Subject: laser welding robot for our cells

We build laser welding cells for sheet-metal job shops and fit each one to the customer's site. We need a six-axis laser welding robot on a floor track, with a tilt-and-turn table beside it, about 60 a year. It must weld small cabinets on the table and long frames on our own 2.5 m bench, which stands next to the table on the same side of the track.

The arm carries 50 kg on an ISO 9409-1-80-6-M8 flange, centred up to 80 mm beyond the face and 80 mm off its axis. It reaches at least 1.8 m from swivel axis to wrist and repeats within ±0.1 mm at the focus. The track travels at least 1.3 m, at 0.8 m/s. The table takes 350 kg, centred up to 120 mm above it and 100 mm off its axis. It tilts 90° and turns a full turn, each way. Its top lies 650 to 850 mm above the floor. Our fixtures are 500 mm square, for 14 mm T-slots (DIN 650) at 100 mm.

Our laser's 0.1 mm fibre arrives with its QBH plug fitted, 44 mm across. The cable is 14 mm thick and may bend to 100 mm radius where fixed, 200 mm where it moves. We want a 0.2 to 0.3 mm spot and 40 mm of focus adjustment. Gaps vary, so plan for 1.2 mm filler wire on 200 mm spools. Argon comes at 0.5 bar. Operators must replace spattered optics without realignment.

Everything on the floor fits 2.8 × 4.6 m and weighs under 4 t; the arm may swing beyond. Supply is three-phase 200 V, 7.3 kVA. Expect two shifts, fume, and people stepping on the track covers. A bump must stop the robot; stops act in two channels, to ISO 10218-1. Cabin, controller and laser are ours.

This is a premium product: accuracy and uptime come before price. We assume you have a machine builder's usual machining, fabrication and assembly shops, with foundries, forges, moulders, gear cutters, platers and electronics firms to call on.

## Design

## What has to be reached

Bench and table make about 3.4 m of work along the track. The far table corner lies 1.84 m from the swivel axis with the carriage at its near end. The beam stands 210 mm outside the wrist, so the wrist needs 1.63 m there. If the bench's far edge lies 1.6 m from the track's middle line, its far corner needs √(1.22² + 1.6²) − 0.21 = 1.80 m from the track's other end, within the arm's 2.02 m; the bench's width and height must be asked of the buyer.

| Choice | Taken | Alternative, and why it loses |
|---|---|---|
| Covering the work | arm on a 1.5 m track | A fixed arm midway needs 2.3 m to the beam (1.7 along, 1.6 across), or 2.12 m to the wrist: (2.12/1.8)³ = 1.6 times the sag |
| Straight rails | milled seats set on resin | Milling the whole welded bed needs a 3 m machine |
| Wrist motors | behind the elbow | A 175 mm motor on the wrist's cheek would stand 271 mm off centre, against 99 mm now |
| Table support | bearings at both ends | On one reducer, 350 kg at up to 315 mm tips its bearings with 1.08 kN m, before the table's and cradle's own weight, and the free end sags |
| Table height | above the tilt axis | A dropped cradle must pass outside the table's 848 mm swing; the uprights now stand 555 mm apart. That uses up the spare width |

## A straight track on a welded bed

Two 200 × 120 × 10 hollow beams are welded to a 20 mm floor plate. Beams and plate weigh about 0.61 t; a solid bed of that outline would weigh 2.4 t and break the 4 t limit.

Welded beams bow, so eight milled seats, 734 mm long, stand on jack screws. They are set within 0.03 mm of a straightedge, and 3 mm of resin is poured beneath. A milled rib locates rail and rack.

The size 45 rails are 640 mm apart. With the arm swung along the track, the moving weight comes close to the end blocks, and braking can lift the others. Profile rails hold both ways; plain wheels don't.

Two 740 J absorbers guard each end. About 1.6 t at 1 m/s brings 800 J. An overtravel switch acts first, 5 mm past the stroke.

## A stiff arm and a slim wrist

The links are 870 mm and √(800² + 280²) = 848 mm. With the elbow at its limit, reach is 2.02 m.

The forearm's thinnest tube is 94 mm outside and 76 mm inside. With the 25 kg wrist and the 50 kg load stretched out it sees (25×0.39 + 50×0.65) × 9.81 = about 410 N m, or 9 MPa, so stiffness sets its size.

Shafts, mitre gears and belts bring J5 and J6 forward. The price is backlash: the J5 gears' tooth clearances give 0.011 rad before the 51:1 reducer, or 0.13 mm at the focus when the load reverses.

## What each axis needs and gets

Link weights are estimates: lower arm 140 kg, elbow 150, forearm 40, wrist 25, head 25.

| Axis | Need | Rated |
|---|---|---|
| Track | 1.6 t × 1.5 m/s² = 2.4 kN | 9.8 N m × 10 / 37.5 mm = 2.6 kN; 2.45 after losses |
| J1 | about 740 kg m² × 4.7 rad/s² = 3.5 kN m | 3.52 kN m |
| J2, 1.8 m reach, elbow raised | (140×0.36 + 150×0.75 + 40×1.15 + 25×1.48 + 50×1.74) × 9.81 = 3.3 kN m | 3.52 kN m |
| J3 | (40×0.5 + 25×0.85 + 50×1.1) × 9.81 = 0.94 kN m | 1.34 kN m |
| J4, J5 | 50 × 9.81 × √(0.255² + 0.08²) = 131 N m, before the wrist's own weight | 235, 150 N m |
| J6, with head | 25 × 9.81 × 0.21 = 52 N m | 130 N m |
| Tilt | 350 × 9.81 × 0.345 = 1.18 kN m, about 1.5 with its own weight and the offset | 1.6 kN m |
| Turn | 350 × 9.81 × 0.1 = 343 N m | 875 N m |

With 50 kg, J2 needs about 3.55 kN m at 1.8 m when the lower arm lies level, and 3.75 kN m at full stretch, so it may pass through those poses but not hold them on the motor. Its 150°/s also needs 25 rpm × 118.5 = 2,960 rpm from a 1,500 rpm motor. Several other axes run above rated speed too; the motor supplier must confirm this. To hold every pose, J2 needs a motor of at least 42 N m (35 × 3.75/3.52 × 1.1 = 41.0, the tenth being for the estimated weights); its room in the turret, amplifier and supply must be worked out.

## Leading the fibre to a moving head

The fibre can't lose its plug, so closed holes are 50 mm and cable frames are split. It runs unbroken through a 340 mm radius chain; its fixed corners are laid at 106 mm.

Turning the head over draws up to 470 mm more fibre through a guide on the elbow. A 180 mm radius loop supplies it, closing to 180 − 470/2π = 105 mm. That protects the plug but breaks the 200 mm moving limit. The loop must grow to 200 + 470/2π = 275 mm, and the two bends from it to the guide, now 106 and about 130 mm, to 200 mm; room for all three beside the elbow must be worked out. The free bends at J1 and J2 are drawn at about 170 mm or less, and must open to 200 mm too.

Power, signal and media trunks end in plugged terminal boxes. Over J1 a conduit arches beside the motor power lead.

## A head that stays aligned

Lenses of 120 and 300 mm give 0.1 × 300/120 = 0.25 mm. The focus lens rides a ball guide through 50 mm. A rotating wedge plate weaves the beam across uneven gaps, and a guide feeds wire from the side.

Dowels locate the optical blocks. The cover glass sits below them in a drawer held by one thumb screw, so changing it disturbs no lens. A collision sensor sits under the flange.

## A table that clears its stand

The table's corners swing at 424 mm. With the tilt axis at 520 mm they pass 41 mm above the stand plate at 90°. The turn reducer fits between axis and table, putting the top at 745 mm. The idle bearing's housing floats until the trunnion lines it up, then is screwed fast.

## Making sixty a year

Sand patterns suit this volume; die-casting tools don't.

| Pieces | Material | Process and what it asks |
|---|---|---|
| Bed, positioner frame | S235; S355 end plates | cut or sawn, welded |
| Seats | S235 | flat bar, milled with shoulders |
| Deck, saddles | S235 | plate, ground both faces to set height |
| Base, cradle | cast iron | sand cast, 2° draft, milled seats |
| Turret, lower arm | ductile iron | the same; they take the stop blows |
| Elbow, forearm, wrist | aluminium A356 | sand cast for low weight, machined |
| Spur gears, track pinion | 16MnCr5 | hobbed, case-hardened, ground |
| Long wrist shafts | hardened shaft steel | sawn from ground stock |
| Optical blocks, mounts | aluminium 6061 | milled |
| Nozzle | copper | turned, nickel plated |
| Table | S235 | plate, T-slots milled |
| Most covers | DC01 or S235 sheet | laser cut, folded |

Ten servos with brakes and absolute encoders, nine reducers, rails, rack, bearings, belts and optics are bought.

## Assembly and service

Weld and level the bed, set the seats, then fit rails, carriage and track drive. Base and turret go on as one unit, followed by lower arm, elbow, forearm and wrist. Head, harness and fibre come next. The positioner's pads are anchored, then push screws align its frame on them and it is bolted down.

Grease ports serve the gear rooms. Reamed marks give each rotary joint of arm and table its zero. A lid opens over the encoder battery.

## Check against the brief

The model that follows doesn't yet have three changes called for here, and all of them hold up its release: J2's motor, the fibre's bends and three grommets.

| Target | Verdict |
|---|---|
| 60 a year | the chosen processes suit it; the shop hours for more than one a week must be worked out |
| 50 kg, ISO flange | flange met, with M8 threads, 50 mm pilot and 8 mm locating hole; 50 kg not yet shown at 1.8 m with the elbow raised, where J2 has about 7% to spare on estimated weights and J5 must also carry the wrist: both sums must be redone with weighed parts; missed with the lower arm level, where J2 is about 1% short; to be tested |
| Reach 1.8 m | met, 2.02 m |
| ±0.1 mm | to be tested; J5 backlash is the main risk, and if it proves too large its gears must be set closer |
| Track 1.3 m, 0.8 m/s | met, 1.5 m and 1 m/s |
| Table load | turn torque met by calculation, 343 of 875 N m; tilt, at about 1.5 of 1.6 kN m, has too little margin to call met until table and cradle are weighed; the turn reducer's bearings, tipped by about 1 kN m at 90°, are to be tested |
| Table motion | met, ±90° and two turns each way |
| Table height, fixtures | met, 745 mm; a 577 mm square fits inside the cut corners; slots as asked |
| Fibre plug; fixed bends | met, 50 mm holes; 106 mm |
| Moving fibre, 200 mm | missed at the loop: 180 mm, down to 105, and at the two bends after it, 106 and about 130 mm, and at the free bends by J1 and J2, about 170 mm or less; the bends across J1, J2, J3 and the wrist are to be tested |
| Spot, focus | met, 0.25 mm and 50 mm |
| Gap filling, argon flow | to be tested; the wire spool fits |
| Optics change | met for the cover glass |
| Floor 2.8 × 4.6 m | met, 2.50 × 4.15 m with hood and chain |
| Under 4 t | met, 3.51 t |
| 200 V, 7.3 kVA | voltage met; demand missed at full speed, as J2 alone, lifting 50 kg at 1.8 m, takes 3.3 kN m × 2.62 rad/s = 8.6 kW, and the main motors total 27 kW; a power limit in the controller must be worked out, then tested |
| Two shifts, fume | not shown: the lives of reducers, belts, rails and moving leads must be worked out, and the seals tested in fume |
| Stepping on covers | to be tested: 1 kN gives about 110 MPa, but up to 13 mm of sag if the ends turn freely, and the covers' own weight adds about 3 mm. Level with the tread step, their lips would clear the saddles by only 4.5 mm, so the covers sit 20 mm above it. The lips have 24.5 mm for 13 + 3 = 16 mm of sag, and the inspection lids pass about 10 mm under the deck's screw heads (45.5 − 20 − 12 − 3 = 10.5); glued clips, which aren't drawn, hold the switch lead there up to the deck |
| Bump stop, ISO 10218-1 | collision and overtravel sensors have two channels; the circuit behind them is in the buyer's controller; to be tested |
| Price | not costed |

A full-speed crash at J1, J2 or J3 uses up a stop pad. The estimated 120 kN blow puts about 600 MPa on a 16 mm shear pin at J1 and J2, so those stops need a test. The diamond pins' n6 shanks may grip lightly in their reamed holes. A chafed lead can give a shock or start a fire, so the round holes that leads pass in sheet have grommets, but for three. These miss the need: two in the turret's lid, for the conduit and the power lead over J1, and one in the head's hose bracket. Each lies against a terminal box, which leaves no room for a common grommet's inner lip; one with a single lip, and its hold in the sheet, must be worked out. Edge strip, cut to length at assembly and not drawn, lines the slots and windows that leads pass in sheet. Such edges in thicker plates, castings, blocks and the trunnion are rounded by hand, to 3 mm where the wall allows; the model leaves this rounding out. Without spacer tubes the tread step's screws could only be snugged; four tubes, 17 mm long, let them be tightened, so that the step can't work loose underfoot. Some J4 pinion keys will need hand fitting, and several castings and covers need hand deburring.

design.py (build123d, millimetres) builds the pieces and their assembly, and ends with product, the parts list, where each made piece names the folder of its shop programs. Its other words: bodies: what moves as one, the first standing still; joins: how the copies of a body hold; joints: a tree, each at 0 in the pose drawn; couples: gears, screws, belts and cables; cables: drawn only; order: each copy with the way it comes from, and how far; show: about six seconds of the product at work; stands: false if it is held, hung or bolted down; mounted: what a wall, door or bench holds; yearly: how many are made in a year; spec: the ratings, loads, sizes and flows of such a product; turn: leaves its place by turning; drives: what moves each axis; tools: tool points with their payload. Part 1 of 6:

FILE: design.py
"""Six-axis laser welding robot on a floor track, with a tilt-rotate table."""

import math
from collections import defaultdict, namedtuple
from contextlib import contextmanager
from functools import cache, partial

from build123d import *


# ---- Axes
deck_z = 420
shoulder_x, shoulder_rise = -320, 680
lower_arm_length, elbow_rise, forearm_length, flange_reach = 870, 280, 800, 175
track_travel = 1500
shoulder_z = deck_z + shoulder_rise
elbow_z = shoulder_z + lower_arm_length
wrist_x, wrist_z = shoulder_x - forearm_length, elbow_z + elbow_rise
flange_z = wrist_z - flange_reach
beam_x = -1330
table_x, table_y, tilt_z = -1400, 310, 520

# ---- Track
bed_y, bed_length, bed_half = -500, 2960, 363
foot_ys, foot_x, foot_t, pad_t = (-1910, -925, 25, 890), 420, 25, 20
floor_t, end_plate_t = 20, 20
beam_w, beam_h, beam_wall = 200, 120, 10
seat_w, seat_t, seat_rib, seat_length, seat_count = 150, 20, 6, 735, 4
resin_t = 3  # under the seats: takes up the welded beams' bow and twist
floor_z = foot_t + pad_t
beam_z = floor_z + floor_t
rail_z = beam_z + beam_h + resin_t + seat_t
rail_x, rail_length, rail_pitch = 320, 2900, 105  # size 45 profile rail
rail_w, rail_h, block_h = 45, 38, 60
ground = 0.25  # off each face of the deck and the saddles
saddle_ys, saddle_length, saddle_t = (-135, 635), 420, 25 - 2 * ground
saddle_z = rail_z + block_h
saddle_in, skirt_x, skirt_t, leg_t, leg_length = 232, 495, 25, 20, 260
deck_t, deck_xs, deck_ys = 40 - 2 * ground, (-520, 590), (-390, 940)
apron_h, apron_t, apron_lap = 85, 4, 32
cover_z, cover_xs, cover_lip, cover_t = 355, (236, 468), 38, 3  # high enough to sag under a man and clear the saddles
stiffener_t = 8
buffer_spot, buffer_d, buffer_reach, buffer_stroke = (424.5, saddle_z + saddle_t / 2), 45, 125, 50
tread_z, tread_xs, tread_ys, tread_t = 315, (-190, 145), (-1740, -255), 3
tread_rib, tread_pitch = (22, 4, 1.5), 37
step_z = 335  # passes under the deck's zone switch
cross_ys = (-1700, -1360, -1020, -680, -350)
rib_y, rib_t = 322, 25
seat_ys = [bed_y + (k - (seat_count - 1) / 2) * seat_length for k in range(seat_count)]
overtravel, dog_size, end_switch_size = 5, (30, 80, 20), (30, 80, 36)
end_switch_at, end_lead_spot = (-232, seat_ys[1] + track_travel / 2), (440, -290)
grease_x, grease_y, grease_clamp_ys, grease_clamp_xs, grease_drop_x = -501, -370, (410, 190, -30, -250), (-390, -250), -200
rack_module, pinion_teeth, rack_teeth = 3, 25, 180
pinion_x, pinion_y, rack_h = 190, 832, 29
chain_x, chain_w, chain_h, chain_r, chain_links = 5, 240, 80, 340, 10
chain_fixed_y, chain_mouth_y, chain_moving_y, chain_bend_y = -500, 1035, 800, 1110
chain_z, chain_wall = beam_z + chain_h / 2 + 3, 6
hood_z, hood_knee, hood_length, hood_nose = 303, 453, 660, 115
drive_cover_xs, drive_cover_z, rear_box_z = (-275, 170), 857, 885
junction_xs, junction_ys, junction_z = (255, 585), (-347, 250), 700
sheet_t, foot_w = 2, 28
distributor_h, chain_box_y, harness_y = 180, 630, 675
trunk_d, fibre_d, fibre_hole, fibre_lane, fibre_r = 36, 14, 50, 107, 106
entry_x, entry_rises, entry_fibre_rise, entry_window, entry_t = 470, (40, 90, 140), 180, (26, 18, 194), 17
board_size, board_corner, board_holes, board_hole_d, board_at = (110, 70, 1.6), 3, (100, 60), 3.2, (340, -220)

# ---- Bought drives: catalogue sizes
Servo = namedtuple("Servo", "name square pilot pilot_h pcd screw shaft shaft_l key flange_t body_l brake_l encoder_l kg rating")
large = Servo("Large servo", 178, 114.3, 3, 200, 12, 35, 79, 10, 18, 175, 50, 40, 29, "5.5 kW 35 N m 1500 rpm 200 V, spring brake 24 V 44 N m")
medium = Servo("Medium servo", 130, 110, 5, 145, 8, 28, 63, 8, 12, 150, 46, 36, 13, "3 kW 9.8 N m 3000 rpm 200 V, spring brake 24 V 20 N m")
strong = medium._replace(name="Tilt servo", body_l=165, kg=16, rating="4 kW 12.6 N m 3000 rpm 200 V, spring brake 24 V 20 N m")
small = Servo("Small servo", 80, 70, 3, 90, 6, 19, 40, 6, 10, 110, 38, 27, 4.3, "1 kW 3.18 N m 3000 rpm 200 V, shaft seal, spring brake 24 V 3.2 N m")
tiny = Servo("Focus servo", 40, 30, 2.5, 46, 4, 8, 25, 3, 6, 55, 25, 15, 0.7, "100 W 0.32 N m 3000 rpm 200 V, spring brake 24 V 0.32 N m")
Reducer = namedtuple("Reducer", "flange pilot back flange_t length output case_pcd output_pcd input wall kg rating")
heavy = Reducer(456, 385, 45, 40, 75, 335, 425, 260, 55, 32, 95, "4900 N m")
middle = Reducer(270, 220, 35, 30, 80, 180, 245, 140, 45, 25, 27, "1600 N m")
hollow = Reducer(200, 168, 25, 20, 45, 148, 184, 126, 45, 0, 9, "490 N m")
flat = Reducer(125, 102, 0, 12, 36, 84, 114, 68, 20, 0, 2.3, "150 N m")
light = Reducer(110, 86, 22, 12, 55, 76, 98, 63, 22, 0, 2.8, "130 N m")
register, seal_d, seal_w, cord = 3, 72, 10, 3
rear_seals = {"input": (35, 5), "carrier": (100, 6)}  # outside diameter and width: they close the J5 reducer toward the dry belt
ratio = {"track": 10, "J1": 118.5, "J2": 118.5, "J3": 161, "J4": 51, "J5": 51, "J6": 81, "tilt": 161, "turn": 105}

# ---- Arm
draft = 2
base_plate_t, base_r, base_h = 42, 247, 230
base_bolts = [(x, s * y) for s in (1, -1) for x, y in ((-255, 165), (-195, 235), (155, 240), (215, 185))]
base_dowels = [(-272, 110), (-272, -110)]
turret_z = deck_z + base_h + heavy.length
turret_half, turret_t, turret_pcd, adapter_d, adapter_t = 250, 60, 290, 246, 60
adapter_spigot, pan_pcd, pan_t, pan_depth, gasket_t = (90, 5), 350, 14, 4, 0.5
# The stops lie 2 to 3 degrees past each end of the range: where the buffer stands (radius, angle), and the angles of the two blocks that it meets
buffer_spots = {"J1": (258, 191.25), "J2": (258, 110), "J3": (162, 280)}
stop_angles = {"J1": (67.5, 315), "J2": (30, 225), "J3": (180, 0)}
elbow_buffer_y = 170
# A steel pin, sunk in the turret or the lower arm, meets a polyurethane pad on each block, this many degrees from the block's middle
stop_pin_d, stop_pin_l, stop_pin_sunk, stop_leads = 48, 40, 8, {"J1": 31.75, "J2": 23, "J3": 23}
stop_pads = {"J1": (50, 30, 60), "J2": (50, 30, 40), "J3": (44, 25, 20)}  # along the radius, along the axis, thick
ring_r, rim_r, dish_r, rim_y, shoulder_y = 228, 196, 168, -38, 65
arm_y = shoulder_y + heavy.length
arm_parting, arm_wall, arm_hub_t, arm_disc_r, arm_top_r = 205, 14, 35, 205, 125
arm_recess, arm_recess_depth = (215, 700), 6
harness_x, harness_d, harness_zs = -48, 55, (265, 640)
arm_windows, arm_window_d, reel_z, arm_back_y = (330, 577), 75, 400, 320
# height, half width, near face, far face
arm_rows = [(20, 134, 165, 212), (100, 130, 150, 275), (180, 125, 143, 318), (250, 118, 144, 320), (340, 111, 160, 320),
            (450, 108, 167, 320), (680, 106, 169, 320), (770, 108, 189, 314), (850, 104, 195, 292)]
elbow_y, elbow_r = 110, 165
case_xs, case_ys, case_top, case_wall, motor_plate_t = (-150, -40), (-104, 142), 445, 16, 20
spur_module, spur_teeth, spur_w = 2, (31, 54), 18
spur_centres = spur_module * sum(spur_teeth) / 2
spacer_length, tube_d, shaft_d, bush_d, bush_l = 58, 25, 12, 16, 20
circlips = {25: (23.9, 1.2, 28.5), 12: (11.5, 1, 16)}  # DIN 471: groove, thickness, outside
duct_size, duct_r, duct_span = (45, 22, 2), 2.5, (40, 245)
forearm_r, forearm_flange_r, forearm_pcd, fork_length = 50, 69, 118, 290
fork_r, fork_half, fork_gap, fork_crotch, belt_floor = 74, 96, (-48, 44), 105, 70
bend_station, twist_station = 205, 150
bevel_teeth, bevel_module, bevel_face = 22, 2, 10
# From the apex: a shaft's end, a bevel's front and back, and the floor and the back of the hub that sits on the tube
bevel_shaft_z, bevel_front, bevel_back, tube_hub = 14, 16.5, 31, (27, 46)
inner_bearing, room_x = (shaft_d, 21, 5), 122  # the second of these bearings lies in the front wall of the gears' room
cartridge_d, cartridge_zs, pulley_zs, pulley_d = 50, (32, 74), (75, 95), 43.4  # 28 teeth, HTD 5M
belt_w, belt_t, belt_pitch_r, belt_lengths, belt_room = 15, 2, 28 * 5 / (2 * math.pi), {"J5": 560, "J6": 450}, 33
idler_d, idler_throw = 32, 3
housing_r, housing_ys, twist_seat = 60, (-46, 41), -100
tool_pcd, tool_pilot = 80, 50  # ISO 9409-1-80-6-M8
box_xs, box_ys, box_zs, box_step = (-425, 307), (-326, 125), (796, 1202), (-127, 1124)
dress_z, dress_t = elbow_z + case_top, 8
elbow_box_xs, elbow_box_y, elbow_box_zs = (-452, -78), -247, (2090, 2163, 2348)
feeder_at, feeder_tilt, feeder_size = (55, 40, 2410), 40, (225, 130, 175)
monitor_at, monitor_size = (-320, -254, 1347), (40, 286, 226)
reel_seat, reel_w, reel_flange = 60, 55, 4

# ---- Welding head
head_half, head_w, spine_t = 45, 120, 12
sensor_h, bracket_h = 75, 70
nozzle_z, glass_z, focus_z, weave_z, collimator_z, receiver_z = 1690, 1800, 1870, 2050, 2330, 2455
fibre_end, collimator_f, focus_f, focus_gap = 95, 120, 300, 11  # the fibre ends over the receiver's face, the focus lies under the nozzle
collimator_lens, focus_lens, weave_lens, lens_ring_h = (44, 8), (40, 6), (38, 8), 3  # seat and thickness
silica, lens_land = 1.45, 2  # index at 1080 nm, and the width of a lens's flat rim
# Each lens turns its crown to the parallel beam: the collimating lens hangs by its rim, with its flat toward the fibre
collimator_lens_z = receiver_z + fibre_end - round(collimator_f - collimator_lens[1] / silica, 1) - collimator_lens[1] / 2
focus_lens_z = nozzle_z - focus_gap + focus_f
receiver_h, bayonet_h, plug_d, plug_top, nipple_y = 100, 35, 30, 168, 18
post_y, clamp_z, clamp_size = 30, 175, (62, 80, 20)
cell_d, cell_z, cell_h, nut_arm_h = 56, focus_lens_z - 2, 10, 28
focus_travel, focus_overrun, ball_screw_at, focus_rail_x = 50, 1, (8, -88), -25
nut_arm_z, focus_mount_zs = cell_z + cell_h, (weave_z + 16, weave_z + 71)
drawer_half, drawer_h, drawer_grip, glass_size = 29, 12, 26, (50, 3)
detector_size, detector_port = (45, 32, (15, 150)), (12, 25)  # the port's bore and its height in the block
water_y, water_x, water_zs = 44, 28, {"focus": 2000, "collimator": 2412}
camera_rise = 36
head_cover_zs, head_cover_half = (2064, 2322), 128

# ---- Positioner
table_size, table_flat, table_t, table_z = 740, 414, 40, 705
slot_pitch, slots, slot_w, slot_depth, tee_w, tee_h = 100, 6, 14, 23, 23, 9  # DIN 650
stand_pads, stand_pad, stand_t = ((-345, 243), 242), (337, 240), 30
frame_half, frame_side_t, frame_xs = 148, 12, (-350, 450)
idle_xs, drive_xs = (-365, -325), (230, 290)
cradle_xs, cradle_half, cradle_zs = (-220, 110), 130, (-120, 80)
trunnion_d, trunnion_x = 80, -260
idle_hole, idle_hub, idle_flange, idle_flange_t, idle_pcd = 148, 143, 200, 14, 174
stand_z = foot_t + stand_t

# ---- Threads: pitch, clearance hole, head diameter, counterbore
metric = {3: (0.5, 3.4, 5.5, 6.5), 4: (0.7, 4.5, 7, 8), 5: (0.8, 5.5, 8.5, 10), 6: (1, 6.6, 10, 11), 8: (1.25, 9, 13, 15),
          10: (1.5, 11, 16, 18), 12: (1.75, 13.5, 18, 20), 16: (2, 17.5, 24, 26), 20: (2.5, 22, 30, 33)}
screw_lengths = (6, 8, 10, 12, 16, 20, 25, 30, 35, 40, 45, 50, 55, 60, 65, 70, 80, 90, 100, 110, 120, 130, 140, 150)
play, tight, lead_in = 0.04, 0.02, 0.5
bearing_fit = 0.01  # m5 on a shaft, N7 in a bore
plate_break, sheet_break = 0.5, 0.3  # x 45 degrees, on the cut edges that a hand meets
spot_depth = 1.5  # of a spot face in a cast skin

ADD, CUT, KEEP = Mode.ADD, Mode.SUBTRACT, Mode.INTERSECT
X, Y, Z = Vector(1, 0, 0), Vector(0, 1, 0), Vector(0, 0, 1)


# ======================================================================== Sketches and features

def sin(degrees):
    return math.sin(math.radians(degrees))


def cos(degrees):
    return math.cos(math.radians(degrees))


def polar(r, angle, centre=(0, 0)):
    return centre[0] + r * cos(angle), centre[1] + r * sin(angle)


def circle_of(pcd, count, start=0, skip=()):
    """A bolt circle."""
    return [polar(pcd / 2, start + 360 * k / count) for k in range(count) if k not in skip]


def grid(us, vs):
    return [(u, v) for u in us for v in vs]


def both(value):
    return -value, value


def row(count, pitch, middle=0):
    return [middle + (k - (count - 1) / 2) * pitch for k in range(count)]


def rectangle(us, vs, r=0):
    return [(us[0], vs[0], r), (us[1], vs[0], r), (us[1], vs[1], r), (us[0], vs[1], r)]


def mirrored(half):
    """An outline that is symmetric about its first axis, from one half."""
    return [*half, *((p[0], -p[1], *p[2:]) for p in reversed(half) if p[1])]


def facing(origin, way, x_dir=None):
    """A plane that looks along way."""
    return Plane(origin=origin, z_dir=way, x_dir=x_dir or (Y if abs(Vector(way).normalized().X) > 0.9 else X))


def point(axis, u, v, along):
    """Sketches across x are drawn in (y, z), across y in (x, z), across z in (x, y)."""
    return Vector(*{"x": (along, u, v), "y": (u, along, v), "z": (u, v, along)}[axis])


def sketch(corners, axis="z", along=0):
    """A face through corners (u, v) or (u, v, radius)."""
    spots, ends = [point(axis, c[0], c[1], along) for c in corners], []
    for k, spot in enumerate(spots):
        r = corners[k][2] if len(corners[k]) > 2 else 0
        back, ahead = (spots[k - 1] - spot).normalized(), (spots[(k + 1) % len(spots)] - spot).normalized()
        half = back.get_angle(ahead) / 2
        leg = r * cos(half) / sin(half)
        ends.append((spot + back * leg, spot + (back + ahead).normalized() * (r / sin(half) - r) if r else None, spot + ahead * leg))
    edges = []
    for (start, middle, end), following in zip(ends, ends[1:] + ends[:1]):
        if middle:
            edges.append(Edge.make_three_point_arc(start, middle, end))
        if (following[0] - end).length > 1e-5:
            edges.append(Edge.make_line(end, following[0]))
    return Face(Wire(edges))


def keyhole(centre, r, corners, axis="y", along=0):
    """A face that runs through corners and closes round a circle, tangent to it."""
    def touch(corner, side):
        du, dv = corner[0] - centre[0], corner[1] - centre[1]
        return math.degrees(math.atan2(dv, du) + side * math.acos(r / math.hypot(du, dv)))
    start, end = touch(corners[-1], 1), touch(corners[0], -1)
    arc = [point(axis, *polar(r, start + (end - start) % 360 * f, centre), along) for f in (0, 0.5, 1)]
    run = [arc[2], *(point(axis, *c, along) for c in corners), arc[0]]
    return Face(Wire([Edge.make_three_point_arc(*arc), *(Edge.make_line(a, b) for a, b in zip(run, run[1:]))]))


def prism(axis, corners, span, mode=ADD):
    extrude(sketch(corners, axis, min(span)), amount=abs(span[1] - span[0]), dir=point(axis, 0, 0, 1), mode=mode)


def block(xs, ys, zs, mode=ADD):
    prism("z", rectangle(xs, ys), zs, mode)


def rods(axis, d, span, at=((0, 0),), mode=ADD):
    """Cylinders along an axis: bosses, or holes with mode CUT."""
    faces = [Face(Wire.make_circle(d / 2, facing(point(axis, *spot, min(span)), point(axis, 0, 0, 1)))) for spot in at]
    extrude(faces, amount=abs(span[1] - span[0]), mode=mode)


def chamfered(profile, size=lead_in, but=()):
    """A lathe profile (r, z), drawn anticlockwise, with its square outside corners broken."""
    out = []
    for before, here, after in zip(profile[-1:] + profile[:-1], profile, profile[1:] + profile[:1]):
        a, b = Vector(*before) - Vector(*here), Vector(*after) - Vector(*here)
        if here[0] and here not in but and abs(a.dot(b)) < 1e-6 and a.cross(b).Z < 0 and min(a.length, b.length) > 2.5 * size:
            out += [tuple(Vector(*here) + way.normalized() * size)[:2] for way in (a, b)]
        else:
            out.append(here)
    return out


def turned(profile, axis="z", at=(0, 0), mode=ADD):
    """Revolves a profile (radius, place along the axis[, corner radius])."""
    plane = facing(point(axis, *at, 0), point(axis, 0, 0, 1))
    revolve(plane * sketch(profile, "y"), Axis(plane.origin, plane.z_dir), mode=mode)


def ring(inner, outer, span):
    return rectangle((inner / 2, outer / 2), span)


def drafted(face, way, depth, mode=ADD):
    """Extrudes a face on a casting's parting, with draft."""
    extrude(face if face.normal_at().dot(way) > 0 else -face, amount=depth, taper=draft, mode=mode)


def roofed(axis, us, vs, reach, mode=KEEP):
    """A block whose sides lean in from the parting to the given size at reach: the draft of a casting's end faces."""
    grow = max(map(abs, reach)) * sin(draft) / cos(draft)
    ends = [sketch(rectangle(us, vs), axis, along) for along in reach]
    loft([ends[0], sketch(rectangle((us[0] - grow, us[1] + grow), (vs[0] - grow, vs[1] + grow)), axis), ends[1]], ruled=True, mode=mode)


def break_rims(part, axis, size=plate_break):
    """Breaks the edges of the outline and of the large openings, on both faces of a plate."""
    levels = part.faces().filter_by(facing((0, 0, 0), point(axis, 0, 0, 1))).group_by(Axis((0, 0, 0), point(axis, 0, 0, 1)))
    chamfer([edge for face in levels[0] + levels[-1] for wire in face.wires() if wire.length > 150 for edge in wire.edges()], size)


def break_cut_edges(part, t):
    """Breaks the long edges of a folded sheet, where its two skins meet the cut."""
    narrow = [face for face in part.faces() if 2 * face.area < t * sum(edge.length for edge in face.edges())]
    rims = [edge for face in narrow if any(abs(edge.length - t) < 1e-3 for edge in face.edges()) for edge in face.edges()]
    nicks = [end for edge in rims if edge.length < t / 2 for end in edge.vertices()]  # in the corner seams
    chamfer([edge for edge in rims if rims.count(edge) == 1 and edge.length > 14 * t and not any(end in nicks for end in edge.vertices())], sheet_break)


def parallel_key(shaft, width, span):
    """DIN 6885, on the +x side of a shaft."""
    block((0, key_top(shaft, width)), both(width / 2), span, ADD)


def keyway(shaft, width, span):
    block((0, key_top(shaft, width) + 0.3), both(width / 2), span, CUT)


def key_top(shaft, width):
    return shaft / 2 + {3: 1.2, 4: 1.5, 6: 2.5, 8: 3, 10: 3, 12: 3}[width]


def key_seat(width, length, z, floor, mode=CUT):
    """A round-ended key, or its seat in a shaft, on the +x side."""
    prism("x", rectangle(both(width / 2), (z - length / 2, z + length / 2), width / 2), floor, mode)


def gear_face(module, teeth, z, backlash=0.1):
    """Involute teeth of 20 degrees, with a gap on the +x side."""
    r = module * teeth / 2
    base, root, tip = r * cos(20), r - 1.25 * module, r + module

    def roll(radius):
        angle = math.acos(min(base / radius, 1))
        return math.degrees(math.tan(angle) - angle)

    fillet_r = 0.3 * module
    radii = [max(base, root + fillet_r) + (tip - max(base, root + fillet_r)) * f for f in (0, 0.45, 1)]
    gaps = [90 / teeth + math.degrees(backlash / 2 / r) + roll(radius) - roll(r) for radius in radii]
    foot = gaps[0] - math.degrees(0.25 * module / root)
    edges = []
    for k in range(teeth):
        turn = 360 * k / teeth
        down, up, following = ([Vector(*polar(radius, at + side * gap), z) for radius, gap in zip(radii, gaps)]
                               for at, side in ((turn, -1), (turn, 1), (turn + 360 / teeth, -1)))
        floor = [Vector(*polar(root, turn + side * foot), z) for side in (-1, 1)]
        knees = [Vector(*polar(root + fillet_r - 0.01, turn + side * gaps[0]), z) for side in (-1, 1)] * (base > root + fillet_r + 0.1)
        run = [down[0], *knees[:1], *floor, *knees[1:], up[0]]
        edges += [Edge.make_three_point_arc(*down[::-1]), *(Edge.make_line(a, b) for a, b in zip(run, run[1:])),
                  Edge.make_three_point_arc(*up), Edge.make_line(up[2], following[2])]
    return Face(Wire(edges))


def arm_section(z, half, near, far, r):
    """The lower arm across its length: a box with round corners, drafted from the parting."""
    lean = [half - abs(y - arm_parting) * sin(draft) for y in (near, far)]
    radii = [min(r, 0.6 * abs(y - arm_parting)) for y in (near, far)]
    side = [(lean[0], near, radii[0]), (half, arm_parting), (lean[1], far, radii[1])]
    return sketch([*side, *((-p[0], *p[1:]) for p in reversed(side))], "z", z)


def evened(rows, step=40):
    """Rows at even steps, on curves that pass through the given ones without overshoot."""
    rates = [[(v - u) / (b[0] - a[0]) for u, v in zip(a, b)] for a, b in zip(rows, rows[1:])]
    slopes = [rates[0], *([2 * p * q / (p + q) if p * q > 0 else 0 for p, q in zip(a, b)] for a, b in zip(rates, rates[1:])), rates[-1]]
    count, out = round((rows[-1][0] - rows[0][0]) / step), []
    for i in range(count + 1):
        z = rows[0][0] + (rows[-1][0] - rows[0][0]) * i / count
        k = max(j for j in range(len(rows) - 1) if rows[j][0] <= z)
        h = rows[k + 1][0] - rows[k][0]
        t = (z - rows[k][0]) / h
        out.append([(1 + 2 * t) * (1 - t) ** 2 * a + t * (1 - t) ** 2 * h * p + t * t * (3 - 2 * t) * b + t * t * (t - 1) * h * q
                    for a, b, p, q in zip(rows[k], rows[k + 1], slopes[k], slopes[k + 1])])
    return out


# ======================================================================== Machined seats and screw holes

Seat = namedtuple("Seat", "plane corners d inner height fit")
Drilling = namedtuple("Drilling", "kind start out size depth")
drillings = defaultdict(dict)


def seat(axis, d, floor, top, at=(0, 0), inner=0, fit=False):
    """A round seat: all between inner and d is cut away from floor to top. A fit has a lead-in at its mouth."""
    return Seat(facing(point(axis, *at, floor), point(axis, 0, 0, top - floor)), None, d, inner, abs(top - floor), fit)


def pocket(axis, corners, floor, top):
    plane = facing(point(axis, 0, 0, floor), point(axis, 0, 0, top - floor))
    return Seat(plane, [(*tuple(plane.to_local_coords(point(axis, c[0], c[1], floor)))[:2], *c[2:]) for c in corners], 0, 0, abs(top - floor), False)


def machine(seats):
    for s in seats:
        if s.corners:
            extrude(s.plane * sketch(s.corners), amount=s.height, dir=s.plane.z_dir, mode=CUT)
            continue
        r, inner = s.d / 2, s.inner / 2
        mouth = [(r, s.height - lead_in), (r + lead_in, s.height)] if s.fit else [(r, s.height)]
        revolve(s.plane * sketch([(inner, 0), (r, 0), *mouth, (inner, s.height)], "y"), Axis(s.plane.origin, s.plane.z_dir), mode=CUT)


def tap_drill(size):
    return round(size - metric[size][0] + 0.01, 1)


def drilled_depth(hole):
    return hole.depth + (math.ceil(2 * metric[hole.size][0]) if hole.kind == "tap" else 0.55 * (hole.kind == "ream"))


def drill_size(hole):
    return tap_drill(hole.size) if hole.kind == "tap" else round(2 * hole.size) / 2 - 0.25 if hole.kind == "ream" else hole.size


def drill(piece):
    """Cuts the piece's share of every screwed joint: clearance holes, counterbores, tapped and reamed holes."""
    tools = []
    for hole in drillings[piece].values():
        r, first, deep = hole.size / 2, drill_size(hole) / 2, drilled_depth(hole)
        tip = [(first, -deep), (first, -hole.depth)] if first < r else []
        profile = [(0, -deep - 0.364 * first * (hole.kind == "ream")), *tip, (r, -hole.depth), (r, 0.2), (0, 0.2)]
        tools.append(Solid.revolve(sketch(profile, "y"), 360, Axis.Z).moved(Location(facing(hole.start, hole.out, across(hole.out)))))
    if tools:
        add(tools, mode=CUT, clean=False)


def across(way):
    return Vector(way).cross(Z if abs(way[2]) < 0.9 else X).normalized()


# ======================================================================== Folded sheet

Sheet = namedtuple("Sheet", "t inside panels radius", defaults=(None,))
Panel = namedtuple("Panel", "plane corners parent angle hinge span")


def panel(axis, along, corners):
    """The outer face of a wall that is square to an axis."""
    return [(*point(axis, c[0], c[1], along), *c[2:]) for c in corners]


def wrap(axis, line, span):
    """The panels of a strip that is bent along an axis, through the points of line."""
    return [[tuple(point(axis, *spot, along)) for spot, along in ((a, span[0]), (a, span[1]), (b, span[1]), (b, span[0]))]
            for a, b in zip(line, line[1:])]


def flange(a, b, way):
    return [tuple(p) for p in (Vector(a), Vector(b), Vector(b) + way, Vector(a) + way)]


def unfolded(sheet):
    """The flat panels that are left between the bends. Each panel hangs on the first before it with which it shares an edge."""
    t, r = sheet.t, sheet.radius or sheet.t
    loops = [[(Vector(*c[:3]), c[3] if len(c) > 3 else 0) for c in corners] for corners in sheet.panels]

    def normal(loop):
        return sum((a.cross(b) for (a, _), (b, _) in zip(loop, loop[1:] + loop[:1])), Vector()).normalized()

    def edge(loop, k):
        return loop[k][0], loop[(k + 1) % len(loop)][0]

    def shared(one, other):
        for i, j in grid(range(len(one)), range(len(other))):
            (a, b), (c, d) = edge(one, i), edge(other, j)
            way = (b - a).normalized()
            low, high = sorted(((c - a).dot(way), (d - a).dot(way)))
            if max((p - a).cross(way).length for p in (c, d)) < 1e-3 and min(high, (b - a).length) - max(low, 0) > 1:
                return i, j, (d - c).dot(way) > 0

    if normal(loops[0]).dot(Vector(sheet.inside) - loops[0][0][0]) > 0:
        loops[0].reverse()
    trims, bends = [defaultdict(float) for _ in loops], [None]
    for k, loop in enumerate(loops[1:], 1):
        parent, *others = [p for p in range(k) if shared(loops[p], loop)]
        if shared(loops[parent], loop)[2]:
            loop.reverse()
        i, j, _ = shared(loops[parent], loop)
        a, b = edge(loops[parent], i)
        one, two = normal(loops[parent]), normal(loop)
        angle = math.degrees(math.atan2(one.cross(two).dot((b - a).normalized()), one.dot(two)))
        trims[parent][i] = trims[k][j] = (r + t * (angle > 0)) * sin(abs(angle) / 2) / cos(angle / 2)
        bends.append((parent, i, j, angle))
        for other in others:
            i, j, _ = shared(loops[other], loop)
            trims[other][i] = trims[k][j] = t + 0.2
    flats = []
    for loop, trim in zip(loops, trims):
        up, flat_loop = normal(loop), []
        for k, (spot, radius) in enumerate(loop):
            one, two = (up.cross(b - a).normalized() for a, b in (edge(loop, k - 1), edge(loop, k)))
            near, far, lean = trim[(k - 1) % len(loop)], trim[k], one.dot(two)
            flat_loop.append((spot + (one * (near - lean * far) + two * (far - lean * near)) / (1 - lean * lean), radius))
        flats.append(flat_loop)
    panels = []
    for loop, bend in zip(flats, bends):
        start, end = edge(loop, bend[2] if bend else 0)
        plane = Plane(origin=start, x_dir=end - start, z_dir=normal(loop))
        corners = [(*tuple(plane.to_local_coords(spot))[:2], radius) for spot, radius in loop]
        if not bend:
            panels.append(Panel(plane, corners, None, 0, None, None))
            continue
        a, b = edge(flats[bend[0]], bend[1])
        span = (max((b - start).dot(plane.x_dir), 0), min((a - start).dot(plane.x_dir), (end - start).length))
        panels.append(Panel(plane, corners, bend[0], bend[3], b + plane.x_dir * (start - b).dot(plane.x_dir), span))
    return panels


def fold(sheet):
    """Adds a folded sheet: its panels, and the bends between them."""
    t, r = sheet.t, sheet.radius or sheet.t
    solids = []
    for p in unfolded(sheet):
        solids.append(Solid.extrude(p.plane * sketch(p.corners), -p.plane.z_dir * t))
        if p.angle:
            centre = p.plane.origin + p.plane.z_dir * (-r - t if p.angle > 0 else r)
            edge_face = p.plane * sketch(rectangle(p.span, (-t, 0)), "y")
            solids.append(Solid.revolve(edge_face, abs(p.angle), Axis(centre, p.plane.x_dir * math.copysign(1, p.angle))))
    add(solids[0].fuse(*solids[1:]))


# ======================================================================== Standard parts and bought units

@cache
def make_screw(kind, size, length):
    head = metric[size][2] / 2
    crown = {"ISO4026": [(0, 0)],
             "ISO4762": [(head, 0), (head, 0.9 * size), (head - 0.1 * size, size), (0, size)],
             "ISO7380": [(0.88 * size, 0), (0.88 * size, 0.1 * size), (0.7 * size, 0.4 * size), (0.36 * size, 0.55 * size), (0, 0.55 * size)],
             "ISO4017": [(0.75 * size, 0), (0.75 * size, 0.1), (0, 0.1)]}[kind]
    with BuildPart() as screw:
        turned([(0, -length), (size / 2 - lead_in, -length), (size / 2, lead_in - length), (size / 2, 0), *crown])
        if kind == "ISO4017":
            prism("z", circle_of(1.5 * size / cos(30), 6), (0.1, 0.625 * size))
        elif kind == "ISO4026":
            prism("z", circle_of(0.5 * size / cos(30), 6), (-0.39 * length, 0), CUT)
        else:
            top = crown[-1][1]
            prism("z", circle_of((0.83 if kind == "ISO4762" else 0.65) * size / cos(30), 6), (0.45 * top, top), CUT)
    return screw.part


def make_turned(profile, piece=None):
    """A piece that is all one revolve, with its screw holes."""
    with BuildPart() as part:
        turned(profile)
        drill(piece)
    return part.part


def make_dowel(size, length):
    return make_turned(chamfered(rectangle((0, size / 2), (0, length))))


def make_diamond_pin(size, length):
    """A shouldered locating pin, as DIN 6321 C, with an n6 shank: its head is relieved toward +x and -x."""
    r, shank, shoulder_at = (size - tight) / 2, (size - 4 + 1.5 * bearing_fit) / 2, length / 2
    with BuildPart() as pin:
        turned(chamfered([(0, 0), (shank, 0), (shank, shoulder_at), (r, shoulder_at), (r, length), (0, length)], but=[(r, shoulder_at)]))
        for s in (-1, 1):
            prism("z", [(s * 0.85 * r, 0), (s * 0.2 * r, r), (s * size, r), (s * size, -r), (s * 0.2 * r, -r)], (shoulder_at, length), CUT)
    return pin.part


def make_grommet(hole, t, bore=None):
    """z = 0 lies on the sheet's face."""
    r, inner = hole / 2, (bore or hole - 4) / 2
    return make_turned([(inner, -t - 2), (r, -t - 2), (r + 1, -t - 0.5), (r + 1, -t), (r, -t), (r, 0), (r + 3, 0), (r + 3, 2, 1), (inner, 2)])


def make_entry_frame():
    """Two halves that close round the trunks and the fibre; y = 0 lies on the wall."""
    half, low, high = entry_window
    with BuildPart() as frame:
        prism("y", rectangle(both(half + 18), (low - 10, high + 18), 6), (0, entry_t))
        rods("y", trunk_d + 0.5, (0, entry_t), grid([0], entry_rises), CUT)
        rods("y", fibre_d + 0.5, (0, entry_t), [(0, entry_fibre_rise)], CUT)
        drill("Entry frame")
    return frame.part


def make_track_buffer():
    """A hydraulic shock absorber at rest; z = 0 is the face of its collar."""
    r, nose = buffer_d / 2, buffer_reach - buffer_stroke
    return make_turned([(0, -end_plate_t - 14), (r, -end_plate_t - 14), (r, 0), (r + 5.5, 0), (r + 5.5, 10), (r, 10), (r, nose - 12), (7, nose - 12),
                        (7, buffer_reach - 12), (17, buffer_reach - 12), (17, buffer_reach, 3), (0, buffer_reach)])


def make_buffer_nut():
    with BuildPart() as nut:
        turned(ring(buffer_d, buffer_d + 12, (0, 10)))
        prism("z", rectangle(both(3), (buffer_d / 2 + 3.5, buffer_d)), (0, 10), CUT)
    return nut.part


def make_anchor():
    """What stands above the floor of an M16 anchor: stud, washer and nut."""
    with BuildPart() as anchor:
        turned([(0, 0), (8, 0), (8, foot_t), (15, foot_t), (15, foot_t + 3), (8, foot_t + 3), (8, 50), (7, 51), (0, 51)])
        prism("z", circle_of(24 / cos(30), 6), (foot_t + 3, foot_t + 18))
    return anchor.part


def make_cable_ramp():
    with BuildPart() as ramp:
        prism("x", [(-100, 0), (100, 0), (100, 4), (48, 25, 20), (-48, 25, 20), (-100, 4)], both(195))
        prism("x", rectangle(both(36), (2, 21), 3), both(195), CUT)
    return ramp.part


def make_grease_nipple():
    with BuildPart() as nipple:
        turned([(0, -6), (4, -6), (4, 0), (4.5, 0), (4.5, 4), (2.2, 6), (2.2, 8), (3.2, 9.5), (2, 12), (0, 12)])
        prism("z", circle_of(10 / cos(30), 6), (0, 4))
    return nipple.part


def make_hose_tail():
    with BuildPart() as tail:
        turned(ring(3, 8, (-7, 0)))
        prism("z", circle_of(11 / cos(30), 6), (0, 5))
        rods("z", 9, (5, 18))
        rods("z", 3, (0, 18), mode=CUT)
    return tail.part


def bearing_ring(bore, outside, width, outer):
    """One ring of a deep-groove ball bearing; the balls' room is split between the two."""
    race = bore + 0.32 * (outside - bore)
    return make_turned(ring(race + 0.1, outside, (0, width)) if outer else ring(bore, race, (0, width)))


def servo_body(s):
    """Across the flats of a servo's eight-sided frame."""
    return min(s.pcd - metric[s.screw][2] - 3, s.square)


def servo_sockets(s):
    """Where the power and the encoder lead end."""
    r = servo_body(s) / 2
    return (0, r + 0.2 * s.square, -0.8 * s.body_l), (0, 0.62 * r + 0.2 * s.square, -s.body_l - s.brake_l - s.encoder_l / 2)


def make_servo_stator(s):
    r = servo_body(s) / 2
    with BuildPart() as stator:
        prism("z", rectangle(both(s.square / 2), both(s.square / 2), 0.08 * s.square), (-s.flange_t, 0))
        prism("z", circle_of(2 * r / cos(22.5), 8, 22.5), (-s.body_l, -s.flange_t))
        rods("z", s.pilot - play, (0, s.pilot_h))
        rods("y", 0.22 * s.square, (0, servo_sockets(s)[0][1]), [(0, servo_sockets(s)[0][2])])
        rods("z", s.shaft + 0.1, (-s.body_l, s.pilot_h), mode=CUT)
        rods("z", 1.25 * r + 1, (-0.9 * s.body_l, -1.5 * s.flange_t), mode=CUT)
        drill(s.name + " stator")
    return stator.part


def make_servo_rotor(s):
    with BuildPart() as rotor:
        turned(chamfered([(0, -s.body_l - s.brake_l - s.encoder_l / 2), (s.shaft / 2, -s.body_l - s.brake_l - s.encoder_l / 2),
                          (s.shaft / 2, s.shaft_l), (0, s.shaft_l)]))
        rods("z", 0.625 * servo_body(s), (0.1 - 0.9 * s.body_l, -1.5 * s.flange_t - 0.1))
        parallel_key(s.shaft, s.key, (0.4 * s.shaft_l, s.shaft_l - 2))
    return rotor.part


def make_servo_brake(s):
    r, top = servo_body(s) / 2, -s.body_l
    return make_turned([(s.shaft / 2 + 0.5, top - s.brake_l), (0.94 * r, top - s.brake_l, 0.1 * r), (0.94 * r, top), (s.shaft / 2 + 0.5, top)])


def make_servo_encoder(s):
    r, top = 0.31 * servo_body(s), -s.body_l - s.brake_l
    with BuildPart() as encoder:
        turned([(0, top - s.encoder_l), (r, top - s.encoder_l, 0.12 * r), (r, top), (0, top)])
        rods("y", 0.14 * s.square, (0, servo_sockets(s)[1][1]), [(0, servo_sockets(s)[1][2])])
        rods("z", s.shaft + 1, (top - s.encoder_l / 2 - 1, top), mode=CUT)
    return encoder.part


def reducer_race(g):
    """The band in which the main bearings hold the carrier in the case: radius, from, to."""
    return g.output / 2 + 0.25 * (g.pilot - g.output) / 2, 0.2 * g.length - g.back, 0.6 * g.length


def pilot_play(g):
    return max(play, round(g.pilot / 2000, 2))


def make_reducer_case(g, piece):
    """z = 0 is the flange's face on the input side; the output looks along +z."""
    r, (race, low, high), top = (g.pilot - pilot_play(g)) / 2, reducer_race(g), g.length - 2 * register
    bore = g.output / 2 + 0.05
    groove = [(r, -7), (r - 0.8 * cord, -7), (r - 0.8 * cord, -3), (r, -3)]
    tail = [(bore, -g.back), (r - 0.025 * g.pilot, -g.back), (r - 0.025 * g.pilot, -10), (r, -10), *groove, (r, 0)] if g.back else [(bore, 0)]
    return make_turned([*tail, (g.flange / 2, 0), (g.flange / 2, g.flange_t), (r, g.flange_t), (r, top - 2), (r - 2, top), (bore, top),
                        (bore, high), (race + 0.05, high), (race + 0.05, low), (bore, low)], piece)


def make_o_ring(g):
    """In the groove of a reducer's pilot."""
    with BuildPart() as seal:
        with Locations((0, 0, -5)):
            Torus(g.pilot / 2 - 0.4 * cord, cord / 2)
    return seal.part


def make_block_ring():
    with BuildPart() as seal:
        Torus((block_ring + cord) / 2, cord / 2)
    return seal.part


def reducer_collar(g):
    """Where a collar keeps the input gear in the carrier."""
    return max(0.15 * g.length, 7), 0.4 * g.length


def make_reducer_carrier(g, piece):
    r, (race, low, high), (a, b) = (g.output - pilot_play(g)) / 2, reducer_race(g), reducer_collar(g)
    bore = g.input / 2 + 0.05
    return make_turned([(bore, -g.back), (r, -g.back), (r, low + 0.05), (race, low + 0.05), (race, high - 0.05), (r, high - 0.05),
                        (r, g.length - lead_in), (r - lead_in, g.length), (bore, g.length), (bore, b + 0.05), (bore + 3, b + 0.05),
                        (bore + 3, a - 0.05), (bore, a - 0.05)], piece)


def make_reducer_input(g, span, bore=None, stub=None):
    """The input gear: bore is (diameter, key, span) for a shaft that goes in, stub the span of a keyed shaft end that stands out."""
    with BuildPart() as gear:
        rods("z", g.input, span)
        rods("z", g.input + 6, reducer_collar(g))
        if bore:
            rods("z", bore[0], bore[2], mode=CUT)
        if bore and bore[1]:
            keyway(*bore)
        if stub:
            rods("z", shaft_d, stub)
            parallel_key(shaft_d, 4, (stub[0] + 1, stub[0] + 13))
        if g is hollow:
            parallel_key(g.input, 8, (span[0] + 1, span[0] + spur_w - 1))
            rods("z", g.input + 7, (span[0] + spur_w, span[0] + spur_w + 4))
            rods("z", bore[0], span, mode=CUT)
    return gear.part


def make_rail():
    r = rail_w / 2
    with BuildPart() as rail:
        prism("y", [(s * x, z) for s in (1, -1) for x, z in [(r, 0), (r, 12), (r - 6, 18), (r - 6, 23), (r, 29), (r, rail_h - 3),
                                                             (r - 3, rail_h)][::s]], both(rail_length / 2))
        drill("Rail")
    return rail.part


def make_guide_block():
    r = rail_w / 2 + 0.05
    with BuildPart() as guide:
        prism("y", [(s * x, z) for s in (1, -1) for x, z in [(43, 10), (43, 36), (60, 42), (60, block_h)][::s]], both(64))
        block(both(42), both(85), (10, block_h - 2))
        prism("y", [(s * x, z) for s in (1, -1) for x, z in [(r, 0), (r, 12.05), (r - 6, 18.05), (r - 6, 22.95), (r, 28.95), (r, rail_h - 3),
                                                             (r - 3, rail_h + 0.05)][::s]], both(90), CUT)
        drill("Guide block")
    return guide.part


def make_rack():
    """The pitch line is x = 0 and the teeth point to -x."""
    m, pitch, flank = rack_module, math.pi * rack_module, sin(20) / cos(20)
    tooth = [(1.25 * m, -pitch / 4 - 1.25 * m * flank + 0.05), (-m, -pitch / 4 + m * flank + 0.05), (-m, pitch / 4 - m * flank - 0.05),
             (1.25 * m, pitch / 4 + 1.25 * m * flank - 0.05)]
    with BuildPart() as rack:
        teeth = [(x, (k + 0.5) * pitch + y) for k in range(rack_teeth) for x, y in tooth]
        prism("z", [(rack_h - m, 0), (1.25 * m, 0), *teeth[1:-1], (1.25 * m, rack_teeth * pitch), (rack_h - m, rack_teeth * pitch)], (0, rack_h))
        drill("Rack")
    return rack.part


gearbox_top, gearbox_nose = 135, -150


def make_gearbox_case():
    """z = 0 lies on the deck."""
    with BuildPart() as case:
        prism("z", rectangle(both(71), both(71), 10), (0, 15))
        turned([(0, gearbox_nose), (40, gearbox_nose), (40, -45), (65, -30), (65, 0), (60, 0), (60, gearbox_top), (0, gearbox_top)])
        prism("z", [(*spot, 10) for spot in circle_of(medium.square / cos(45), 4)], (gearbox_top - 22, gearbox_top))
        turned([(0, gearbox_nose), (20.05, gearbox_nose), (20.05, 10), (48, 10), (48, 50.05), (22.55, 50.05), (22.55, 60), (26, 60), (26, 70),
                (22.55, 70),
                (22.55, gearbox_top - 6), (medium.pilot / 2, gearbox_top - 6), (medium.pilot / 2, gearbox_top), (0, gearbox_top)], mode=CUT)
        drill("Track gearbox case")
    return case.part


def make_gearbox_output():
    end = rail_z + 2 - deck_z
    with BuildPart() as output:
        turned([(0, end + lead_in), (20, end + lead_in), (20, end + rack_h), (24, end + rack_h), (24, gearbox_nose - 1), (20, gearbox_nose - 1),
                (20, 10.05), (47.9, 10.05), (47.9, 50), (0, 50)])
        parallel_key(40, 12, (end + 1.5, end + rack_h - 1))
        drill("Track gearbox output")
    return output.part


def make_gearbox_input():
    top, depth = gearbox_top - 8, gearbox_top - medium.shaft_l - 1
    with BuildPart() as sun:
        turned([(0, 50.5), (22.5, 50.5), (22.5, 60.05), (25.9, 60.05), (25.9, 69.95), (22.5, 69.95), (22.5, top), (medium.shaft / 2, top),
                (medium.shaft / 2, depth), (0, depth)])
        keyway(medium.shaft, medium.key, (depth, top))
    return sun.part


def make_energy_chain():
    """The bend and the upper run of a cable chain. They are one piece that rides with the carriage and slides into the lower run"""
    def run(y0, y1, z, count):
        return [(y0 + (y1 - y0) * k / count, z, 0, math.copysign(1, y0 - y1)) for k in range(count + 1)]

    top = chain_z + 2 * chain_r
    bend = [(*polar(chain_r, a, (chain_bend_y, chain_z + chain_r)), *polar(1, a)) for a in row(chain_links + 1, 180 / chain_links)]
    pins = [*run(chain_mouth_y, chain_bend_y, chain_z, 1)[:-1], *bend, *run(chain_bend_y, chain_moving_y, top, 3)[1:]]

    def band(half, notch, past=0):
        sides = []
        for side in (1, -1):
            line = []
            for k, (y, z, ny, nz) in enumerate(pins):
                end = k in (0, len(pins) - 1)
                steps = ((-notch, 0), (0, notch), (notch, 0)) if notch and not end else ((0, 0),) if end or y > chain_bend_y - 1 else ()
                line += [(y - past * end + side * (half - deep) * ny - along * nz, z + side * (half - deep) * nz + along * ny)
                         for along, deep in steps]
            sides.append(line)
        return sides[0] + sides[1][::-1]

    with BuildPart() as chain:
        prism("x", band(chain_h / 2, 3), both(chain_w / 2))
        prism("x", band(chain_h / 2 - 5, 0, 1), both(chain_w / 2 - 8), CUT)
        for side in (1, -1):
            rods("x", 44, (side * chain_w / 2, side * (chain_w / 2 - 3)), [p[:2] for p in pins[1:-1]], CUT)
        block(both(chain_w / 2 - 8), (chain_moving_y - 1, chain_moving_y + 60), (top, top + chain_h), CUT)
        drill("Energy chain")
    return chain.part


def make_chain_end():
    """The chain's lower run, from its fixed end link to the bend. Its side plates stand outside those of the bend"""
    half, length = chain_w / 2 + 0.5, chain_mouth_y - chain_fixed_y
    with BuildPart() as run:
        block(both(half + chain_wall), (-20, length), (0, chain_h + 3))
        block(both(half), (20, length), (2.5, chain_h + 3), CUT)
        block(both(half - 8), (-20, 20), (5, chain_h + 3), CUT)
        pins = grid(row(14, 105, length / 2), [chain_z - beam_z])
        for side in (1, -1):
            rods("x", 44, (side * (half + chain_wall), side * (half + chain_wall - 3)), pins, CUT)
        drill("Chain end")
    return run.part


def make_clamp(d, piece):
    """A block clamp for a cable that runs along x."""
    with BuildPart() as clamp:
        prism("x", rectangle(both(d / 2 + 15), (0, d + 10), 3), both(8 + d / 6))
        rods("x", d, both(d + 10), [(0, d / 2 + 5)], CUT)
        drill(piece)
    return clamp.part


def make_distributor():
    """A terminal box with a flange at each end."""
    with BuildPart() as box:
        prism("z", rectangle(both(151), both(70), 6), (0, 6))
        prism("z", rectangle(both(135), both(70), 6), (6, distributor_h))
        drill("Distributor")
    return box.part


def make_lubricator():
    with BuildPart() as lubricator:
        prism("z", rectangle(both(55), both(40), 6), (0, 8))
        turned([(0, 8), (36, 8), (36, 70), (32, 74), (32, 170, 10), (0, 170)])
        drill("Lubricator")
    return lubricator.part


def make_box_unit(xs, ys, zs, r, piece, axis="z"):
    """A bought unit in a plain case."""
    spans = {"x": (ys, zs, xs), "y": (xs, zs, ys), "z": (xs, ys, zs)}[axis]
    with BuildPart() as unit:
        prism(axis, rectangle(*spans[:2], r), spans[2])
        drill(piece)
    return unit.part


def make_end_switch():
    """Hangs under z = 0 and looks down."""
    w, length, h = end_switch_size
    with BuildPart() as switch:
        prism("z", rectangle(both(w / 2), both(length / 2), 4), (-h / 2, 0))
        rods("z", w, (-h, -h / 2))
        drill("Overtravel switch")
    return switch.part


def make_connector():
    """A heavy-duty panel socket with its plug, size 24B: cut-out 112 x 35, screws 130 x 32."""
    with BuildPart() as connector:
        prism("z", rectangle(both(21.5), both(70), 4), (0, 5))
        prism("z", rectangle(both(17), both(55.5), 5), (-20, 0))
        prism("z", rectangle(both(21.5), both(60), 6), (5, 100))
        rods("z", 40, (100, 122))
        drill("Bed connector")
    return connector.part


def make_earth_lug():
    """A ring terminal on its toothed washer; the lead leaves along +x."""
    with BuildPart() as lug:
        rods("z", 12, (0, 2))
        block((0, 12), both(4), (0, 2))
        rods("x", 7, (10, 22), [(0, 4)])
        rods("z", 6.4, (0, 2), mode=CUT)
    return lug.part

def make_battery():
    with BuildPart() as battery:
        prism("z", rectangle(both(45), both(30), 4), (0, 4))
        prism("z", rectangle(both(29), both(30), 4), (4, 30))
        drill("Encoder battery")
    return battery.part


def make_circlip(d):
    """DIN 471, as it sits in its groove."""
    groove, t, outside = circlips[d]
    with BuildPart() as clip:
        turned(ring(groove, outside, (0, t)))
        block((0, d), both(1.5), (0, t), CUT)
    return clip.part


def make_idler_hub():
    """z = 0 lies on the floor of the belt's pocket. Its screw hole is off centre."""
    low, high = (z - belt_floor for z in pulley_zs)
    return make_turned([(0, 0), (13, 0), (13, low + 1.95), (11, low + 1.95), (11, high - 1.95), (13, high - 1.95), (13, high), (0, high)],
                       "Idler hub")


def bevel_gap(share, backlash=0.08):
    """The gap between two teeth on the +x side, at a share of the way from the apex to the heel."""
    m, r = bevel_module, bevel_teeth * bevel_module / 2
    cone = r / cos(45)

    def roll(radius):
        angle = math.acos(min(cone * cos(20) / radius, 1))
        return math.degrees(math.tan(angle) - angle)

    flank = [polar(cone + rise * m, math.degrees((math.pi * m / 4 + backlash / 2) / cone) + roll(cone + rise * m) - roll(cone))
             for rise in (-1.25, -0.9, -0.45, 0, 0.5, 1.2)]
    return Wire.make_polygon([Vector(r + (u - cone) * cos(45), v, r - (u - cone) * cos(45)) * share for u, v in mirrored(flank)])


def make_bevel(piece, bore, key):
    """A mitre gear with its apex at the origin. Its spiral teeth are drawn straight"""
    r, lean = bevel_teeth * bevel_module / 2, bevel_module * cos(45)
    toe, on_tube, hole = 1 - bevel_face * cos(45) / r, bore == tube_d, (bore + play) / 2
    tip, rim = (r + lean, r - lean), (r - 1.5 * lean, r + 1.5 * lean)
    teeth = [(2 * r * toe - bevel_front, bevel_front), (toe * tip[0], toe * tip[1]), tip, rim]
    # The tube ends behind the heel, so a tooth's depth of steel is left under the teeth; the inner shaft's bearing sits in the toe
    seat_r, floor = (inner_bearing[1] - bearing_fit) / 2, bevel_front + inner_bearing[2]
    hub = [(rim[0], tube_hub[1]), (hole, tube_hub[1]), (hole, tube_hub[0]), (8, tube_hub[0]), (8, floor), (seat_r, floor), (seat_r, bevel_front)] if on_tube else [
        (hole + 5, rim[1]), (hole + 5, bevel_back), (hole, bevel_back), (hole, bevel_front)]
    gap = Solid.make_loft([bevel_gap(toe - 0.1), bevel_gap(1.1)], ruled=True)
    with BuildPart() as bevel:
        turned(teeth + hub)
        add([gap.moved(Rot(Z=360 * k / bevel_teeth)) for k in range(bevel_teeth)], mode=CUT)
        keyway(bore, key, tube_hub if on_tube else (0, bevel_back))
        drill(piece)
    return bevel.part


def make_pulley(piece, flange_h):
    r, w, hole = pulley_d / 2, pulley_zs[1] - pulley_zs[0], (shaft_d + play) / 2
    rim = [(r + flange_h, 0), (r + flange_h, 1), (r, 1.5), (r, w - 1.5), (r + flange_h, w - 1), (r + flange_h, w)] if flange_h else [(r, 0), (r, w)]
    with BuildPart() as pulley:
        turned([(hole, 0), *rim, (hole, w)])
        keyway(shaft_d, 4, (0, w))
        drill(piece)
    return pulley.part


def belt_lean(centres, rise):
    """How far the span dips, in degrees, from a pulley to an idler half way along whose axis lies rise above the pulleys'; and the span's free length."""
    between, radii = math.hypot(centres / 2, rise), (pulley_d + idler_d) / 2 + belt_t
    return math.degrees(math.asin(radii / between) - math.atan2(rise, centres / 2)), math.sqrt(between ** 2 - radii ** 2)


def idler_rise(centres, length):
    """Where the idler makes a belt of this pitch length taut."""
    rise, radii = 0, (pulley_d + idler_d) / 2 + belt_t
    for _ in range(8):
        lean, span = belt_lean(centres, rise)
        rise += (centres + 2 * math.pi * belt_pitch_r + 2 * span + 2 * radii * math.radians(lean) - length) / (2 * sin(lean))
    return round(rise, 1)


def make_belt(centres, rise):
    """The idler lies on the +y side."""
    lean, (low, high) = belt_lean(centres, rise)[0], row(2, belt_w, (pulley_zs[1] - pulley_zs[0]) / 2)
    with BuildPart() as belt:
        for depth, mode in ((belt_t, ADD), (0, CUT)):
            r, under = pulley_d / 2 + depth, idler_d / 2 + belt_t - depth
            arcs = [[Vector(*polar(radius, angle, centre), low) for angle in angles] for radius, centre, angles in (
                (r, (0, 0), (90 - lean, 180, 270)), (r, (centres, 0), (-90, 0, 90 + lean)), (under, (centres / 2, rise), (lean - 90, -90, -90 - lean)))]
            edges = [edge for arc, following in zip(arcs, arcs[1:] + arcs[:1]) for edge in (Edge.make_three_point_arc(*arc), Edge.make_line(arc[2], following[0]))]
            extrude(Face(Wire(edges)), amount=high - low, dir=Z, mode=mode)
    return belt.part


def make_key(width, height, length):
    with BuildPart() as key:
        key_seat(width, length, 0, (0, height), ADD)
    return key.part


def make_coupling():
    """A rigid coupling: the inner shaft goes in at z = 0, the motor's shaft at the far end."""
    with BuildPart() as coupling:
        turned([((shaft_d + play) / 2, 0), (17, 0), (17, 52), ((small.shaft + play) / 2, 52), ((small.shaft + play) / 2, 20),
                ((shaft_d + play) / 2, 20)])
        keyway(shaft_d, 4, (0, 20))
        keyway(small.shaft, small.key, (20, 52))
        drill("Coupling")
    return coupling.part


def make_monitor():
    t, w, h = monitor_size
    with BuildPart() as monitor:
        prism("x", rectangle(both(w / 2), both(h / 2), 6), both(t / 2))
        block((-t / 2, 4 - t / 2), both(w / 2 - 20), both(h / 2 - 20), CUT)
        drill("Monitor")
    return monitor.part


def make_reel():
    """A spool S 200 to EN ISO 544: 200 across, 55 wide, with a 50.5 bore."""
    low, high = reel_flange, reel_w - reel_flange
    return make_turned([(25.25, 0), (100, 0), (100, low), (52, low), (52, high), (100, high), (100, reel_w), (25.25, reel_w)])


def make_push_feeder():
    """Geared servo, roll housing and pressure knob; y = 0 is its mounting face."""
    with BuildPart() as feeder:
        prism("y", rectangle((-105, 95), both(70), 8), (-feeder_size[1] + sheet_t, 0))
        prism("x", rectangle((-105, -25), (-15, 55), 12), (-150, -105))
        rods("x", 22, (-175, -150), [(-65, 20)])
        rods("z", 12, (55, 95), [(-132, -65)])
        rods("z", 36, (95, 115), [(-132, -65)])
        drill("Push feeder")
    return feeder.part


pull_motor_d, pull_motor_xs = 43, (45, 75)  # a flat motor, which passes the forearm


def make_pull_feeder():
    with BuildPart() as feeder:
        prism("x", rectangle(both(32), both(40), 8), (0, pull_motor_xs[0]))
        rods("x", pull_motor_d, pull_motor_xs)
        rods("z", 16, (-60, 85), [(20, 0)])
        drill("Pull feeder")
    return feeder.part


def make_fibre_receiver():
    """A water-cooled QBH receiver with its bayonet ring. Its spigot centres it and clamps the collimating lens."""
    r, low = (collimator_lens[0] - play) / 2, collimator_lens_z + collimator_lens[1] / 2 + lens_ring_h - receiver_z
    with BuildPart() as receiver:
        prism("z", rectangle(both(40), both(52), 6), (0, 10))
        prism("z", rectangle(both(34), both(36), 8), (10, receiver_h))
        rods("z", 44, (receiver_h, receiver_h + bayonet_h))
        rods("x", 52, (-38, -34), [(0, 62)])
        rods("x", 8, (-41, -38), [(0, 62)])
        turned([(0, low), (r - 0.3, low), (r, low + 0.3), (r, 0), (0, 0)])
        rods("z", 30, (low, fibre_end), mode=CUT)
        rods("z", 20, (fibre_end, receiver_h + bayonet_h), mode=CUT)
        drill("Fibre receiver")
    return receiver.part


def make_fibre_plug():
    """The QBH plug on the process fibre, 44 across its two water nipples. Its bayonet pins are left out"""
    r, seated = (20 - play) / 2, receiver_h + bayonet_h
    with BuildPart() as fibre_plug:
        turned([(0, fibre_end), (r - lead_in, fibre_end), (r, fibre_end + lead_in), (r, seated), (plug_d / 2, seated), (plug_d / 2, plug_top - 8),
                (fibre_d / 2 + 2, plug_top), (0, plug_top)])
        prism("z", rectangle(both(5), both(nipple_y + 4), 3), (seated + 5, seated + 17))
        rods("z", 8, (seated + 17, plug_top), grid([0], both(nipple_y)))
    return fibre_plug.part


def make_clamp_post():
    with BuildPart() as post:
        rods("z", 5, (-8, 0))
        prism("z", circle_of(10 / cos(30), 6), (0, clamp_z - receiver_h))
        drill("Clamp post")
    return post.part


def make_fibre_clamp():
    """A block that closes round the hose and takes its pull off the plug."""
    w, length, h = clamp_size
    return make_plate("Fibre clamp", "z", rectangle(both(w / 2), both(length / 2), 8), (0, h), bores=[(hose_d, [(0, 0)])])


def make_lens(seat_d, t, f, crown):
    """Plano-convex, with a flat land round its rim; crown is 1 if it bulges up and -1 if down. z = 0 lies on the ledge."""
    r, radius = seat_d / 2 - 0.05, (silica - 1) * f
    land, clear = t / 2 * (crown > 0), r - lens_land
    foot = math.degrees(math.asin(clear / radius))
    arc = [point("y", radius * sin(angle), land + crown * (t / 2 - radius + radius * cos(angle)), 0) for angle in (foot, foot / 2, 0)]
    run = [arc[2], *(point("y", *corner, 0) for corner in ((0, t / 2 - land), (r, t / 2 - land), (r, land), (clear, land))), arc[0]]
    with BuildPart() as lens:
        revolve(Face(Wire([Edge.make_three_point_arc(*arc), *(Edge.make_line(a, b) for a, b in zip(run, run[1:]))])), Axis.Z)
    return lens.part


def make_retaining_ring():
    with BuildPart() as nut:
        turned(ring(weave_lens[0] - 4, weave_lens[0], (0, 6)))
        block(both(weave_lens[0]), both(1), (4.5, 6), CUT)
    return nut.part


def make_glass_monitor():
    """Its nose goes into the head along +x, and the window in its slanted end looks down on the cover glass."""
    (depth, half, zs), (port, z) = detector_size, detector_port
    with BuildPart() as detector:
        prism("x", rectangle(both(half), zs, 6), (-depth, 0))
        rods("x", port - 0.1, (0, 31), [(0, z)])
        prism("y", [(23, z - port / 2), (32, z - port / 2), (32, z + 3)], both(port), CUT)
        drill("Glass monitor")
    return detector.part


def make_thumb_screw():
    return make_turned([(0, -30), (1.5, -30), (2, -29.5), (2, 0), (4, 0), (4, 6), (8, 6), (8, 9.5), (0, 9.5)])


def make_wire_slide():
    """A dovetail cross slide; y = 0 is its base."""
    with BuildPart() as slide:
        prism("y", rectangle(both(20), both(20), 1), (0, wire_slide_h))
        for axis, spot in (("x", (12, 0)), ("z", (0, 5))):
            rods(axis, 4, (-26, -20), [spot])
            rods(axis, 9, (-34, -26), [spot])
        drill("Wire slide")
    return slide.part
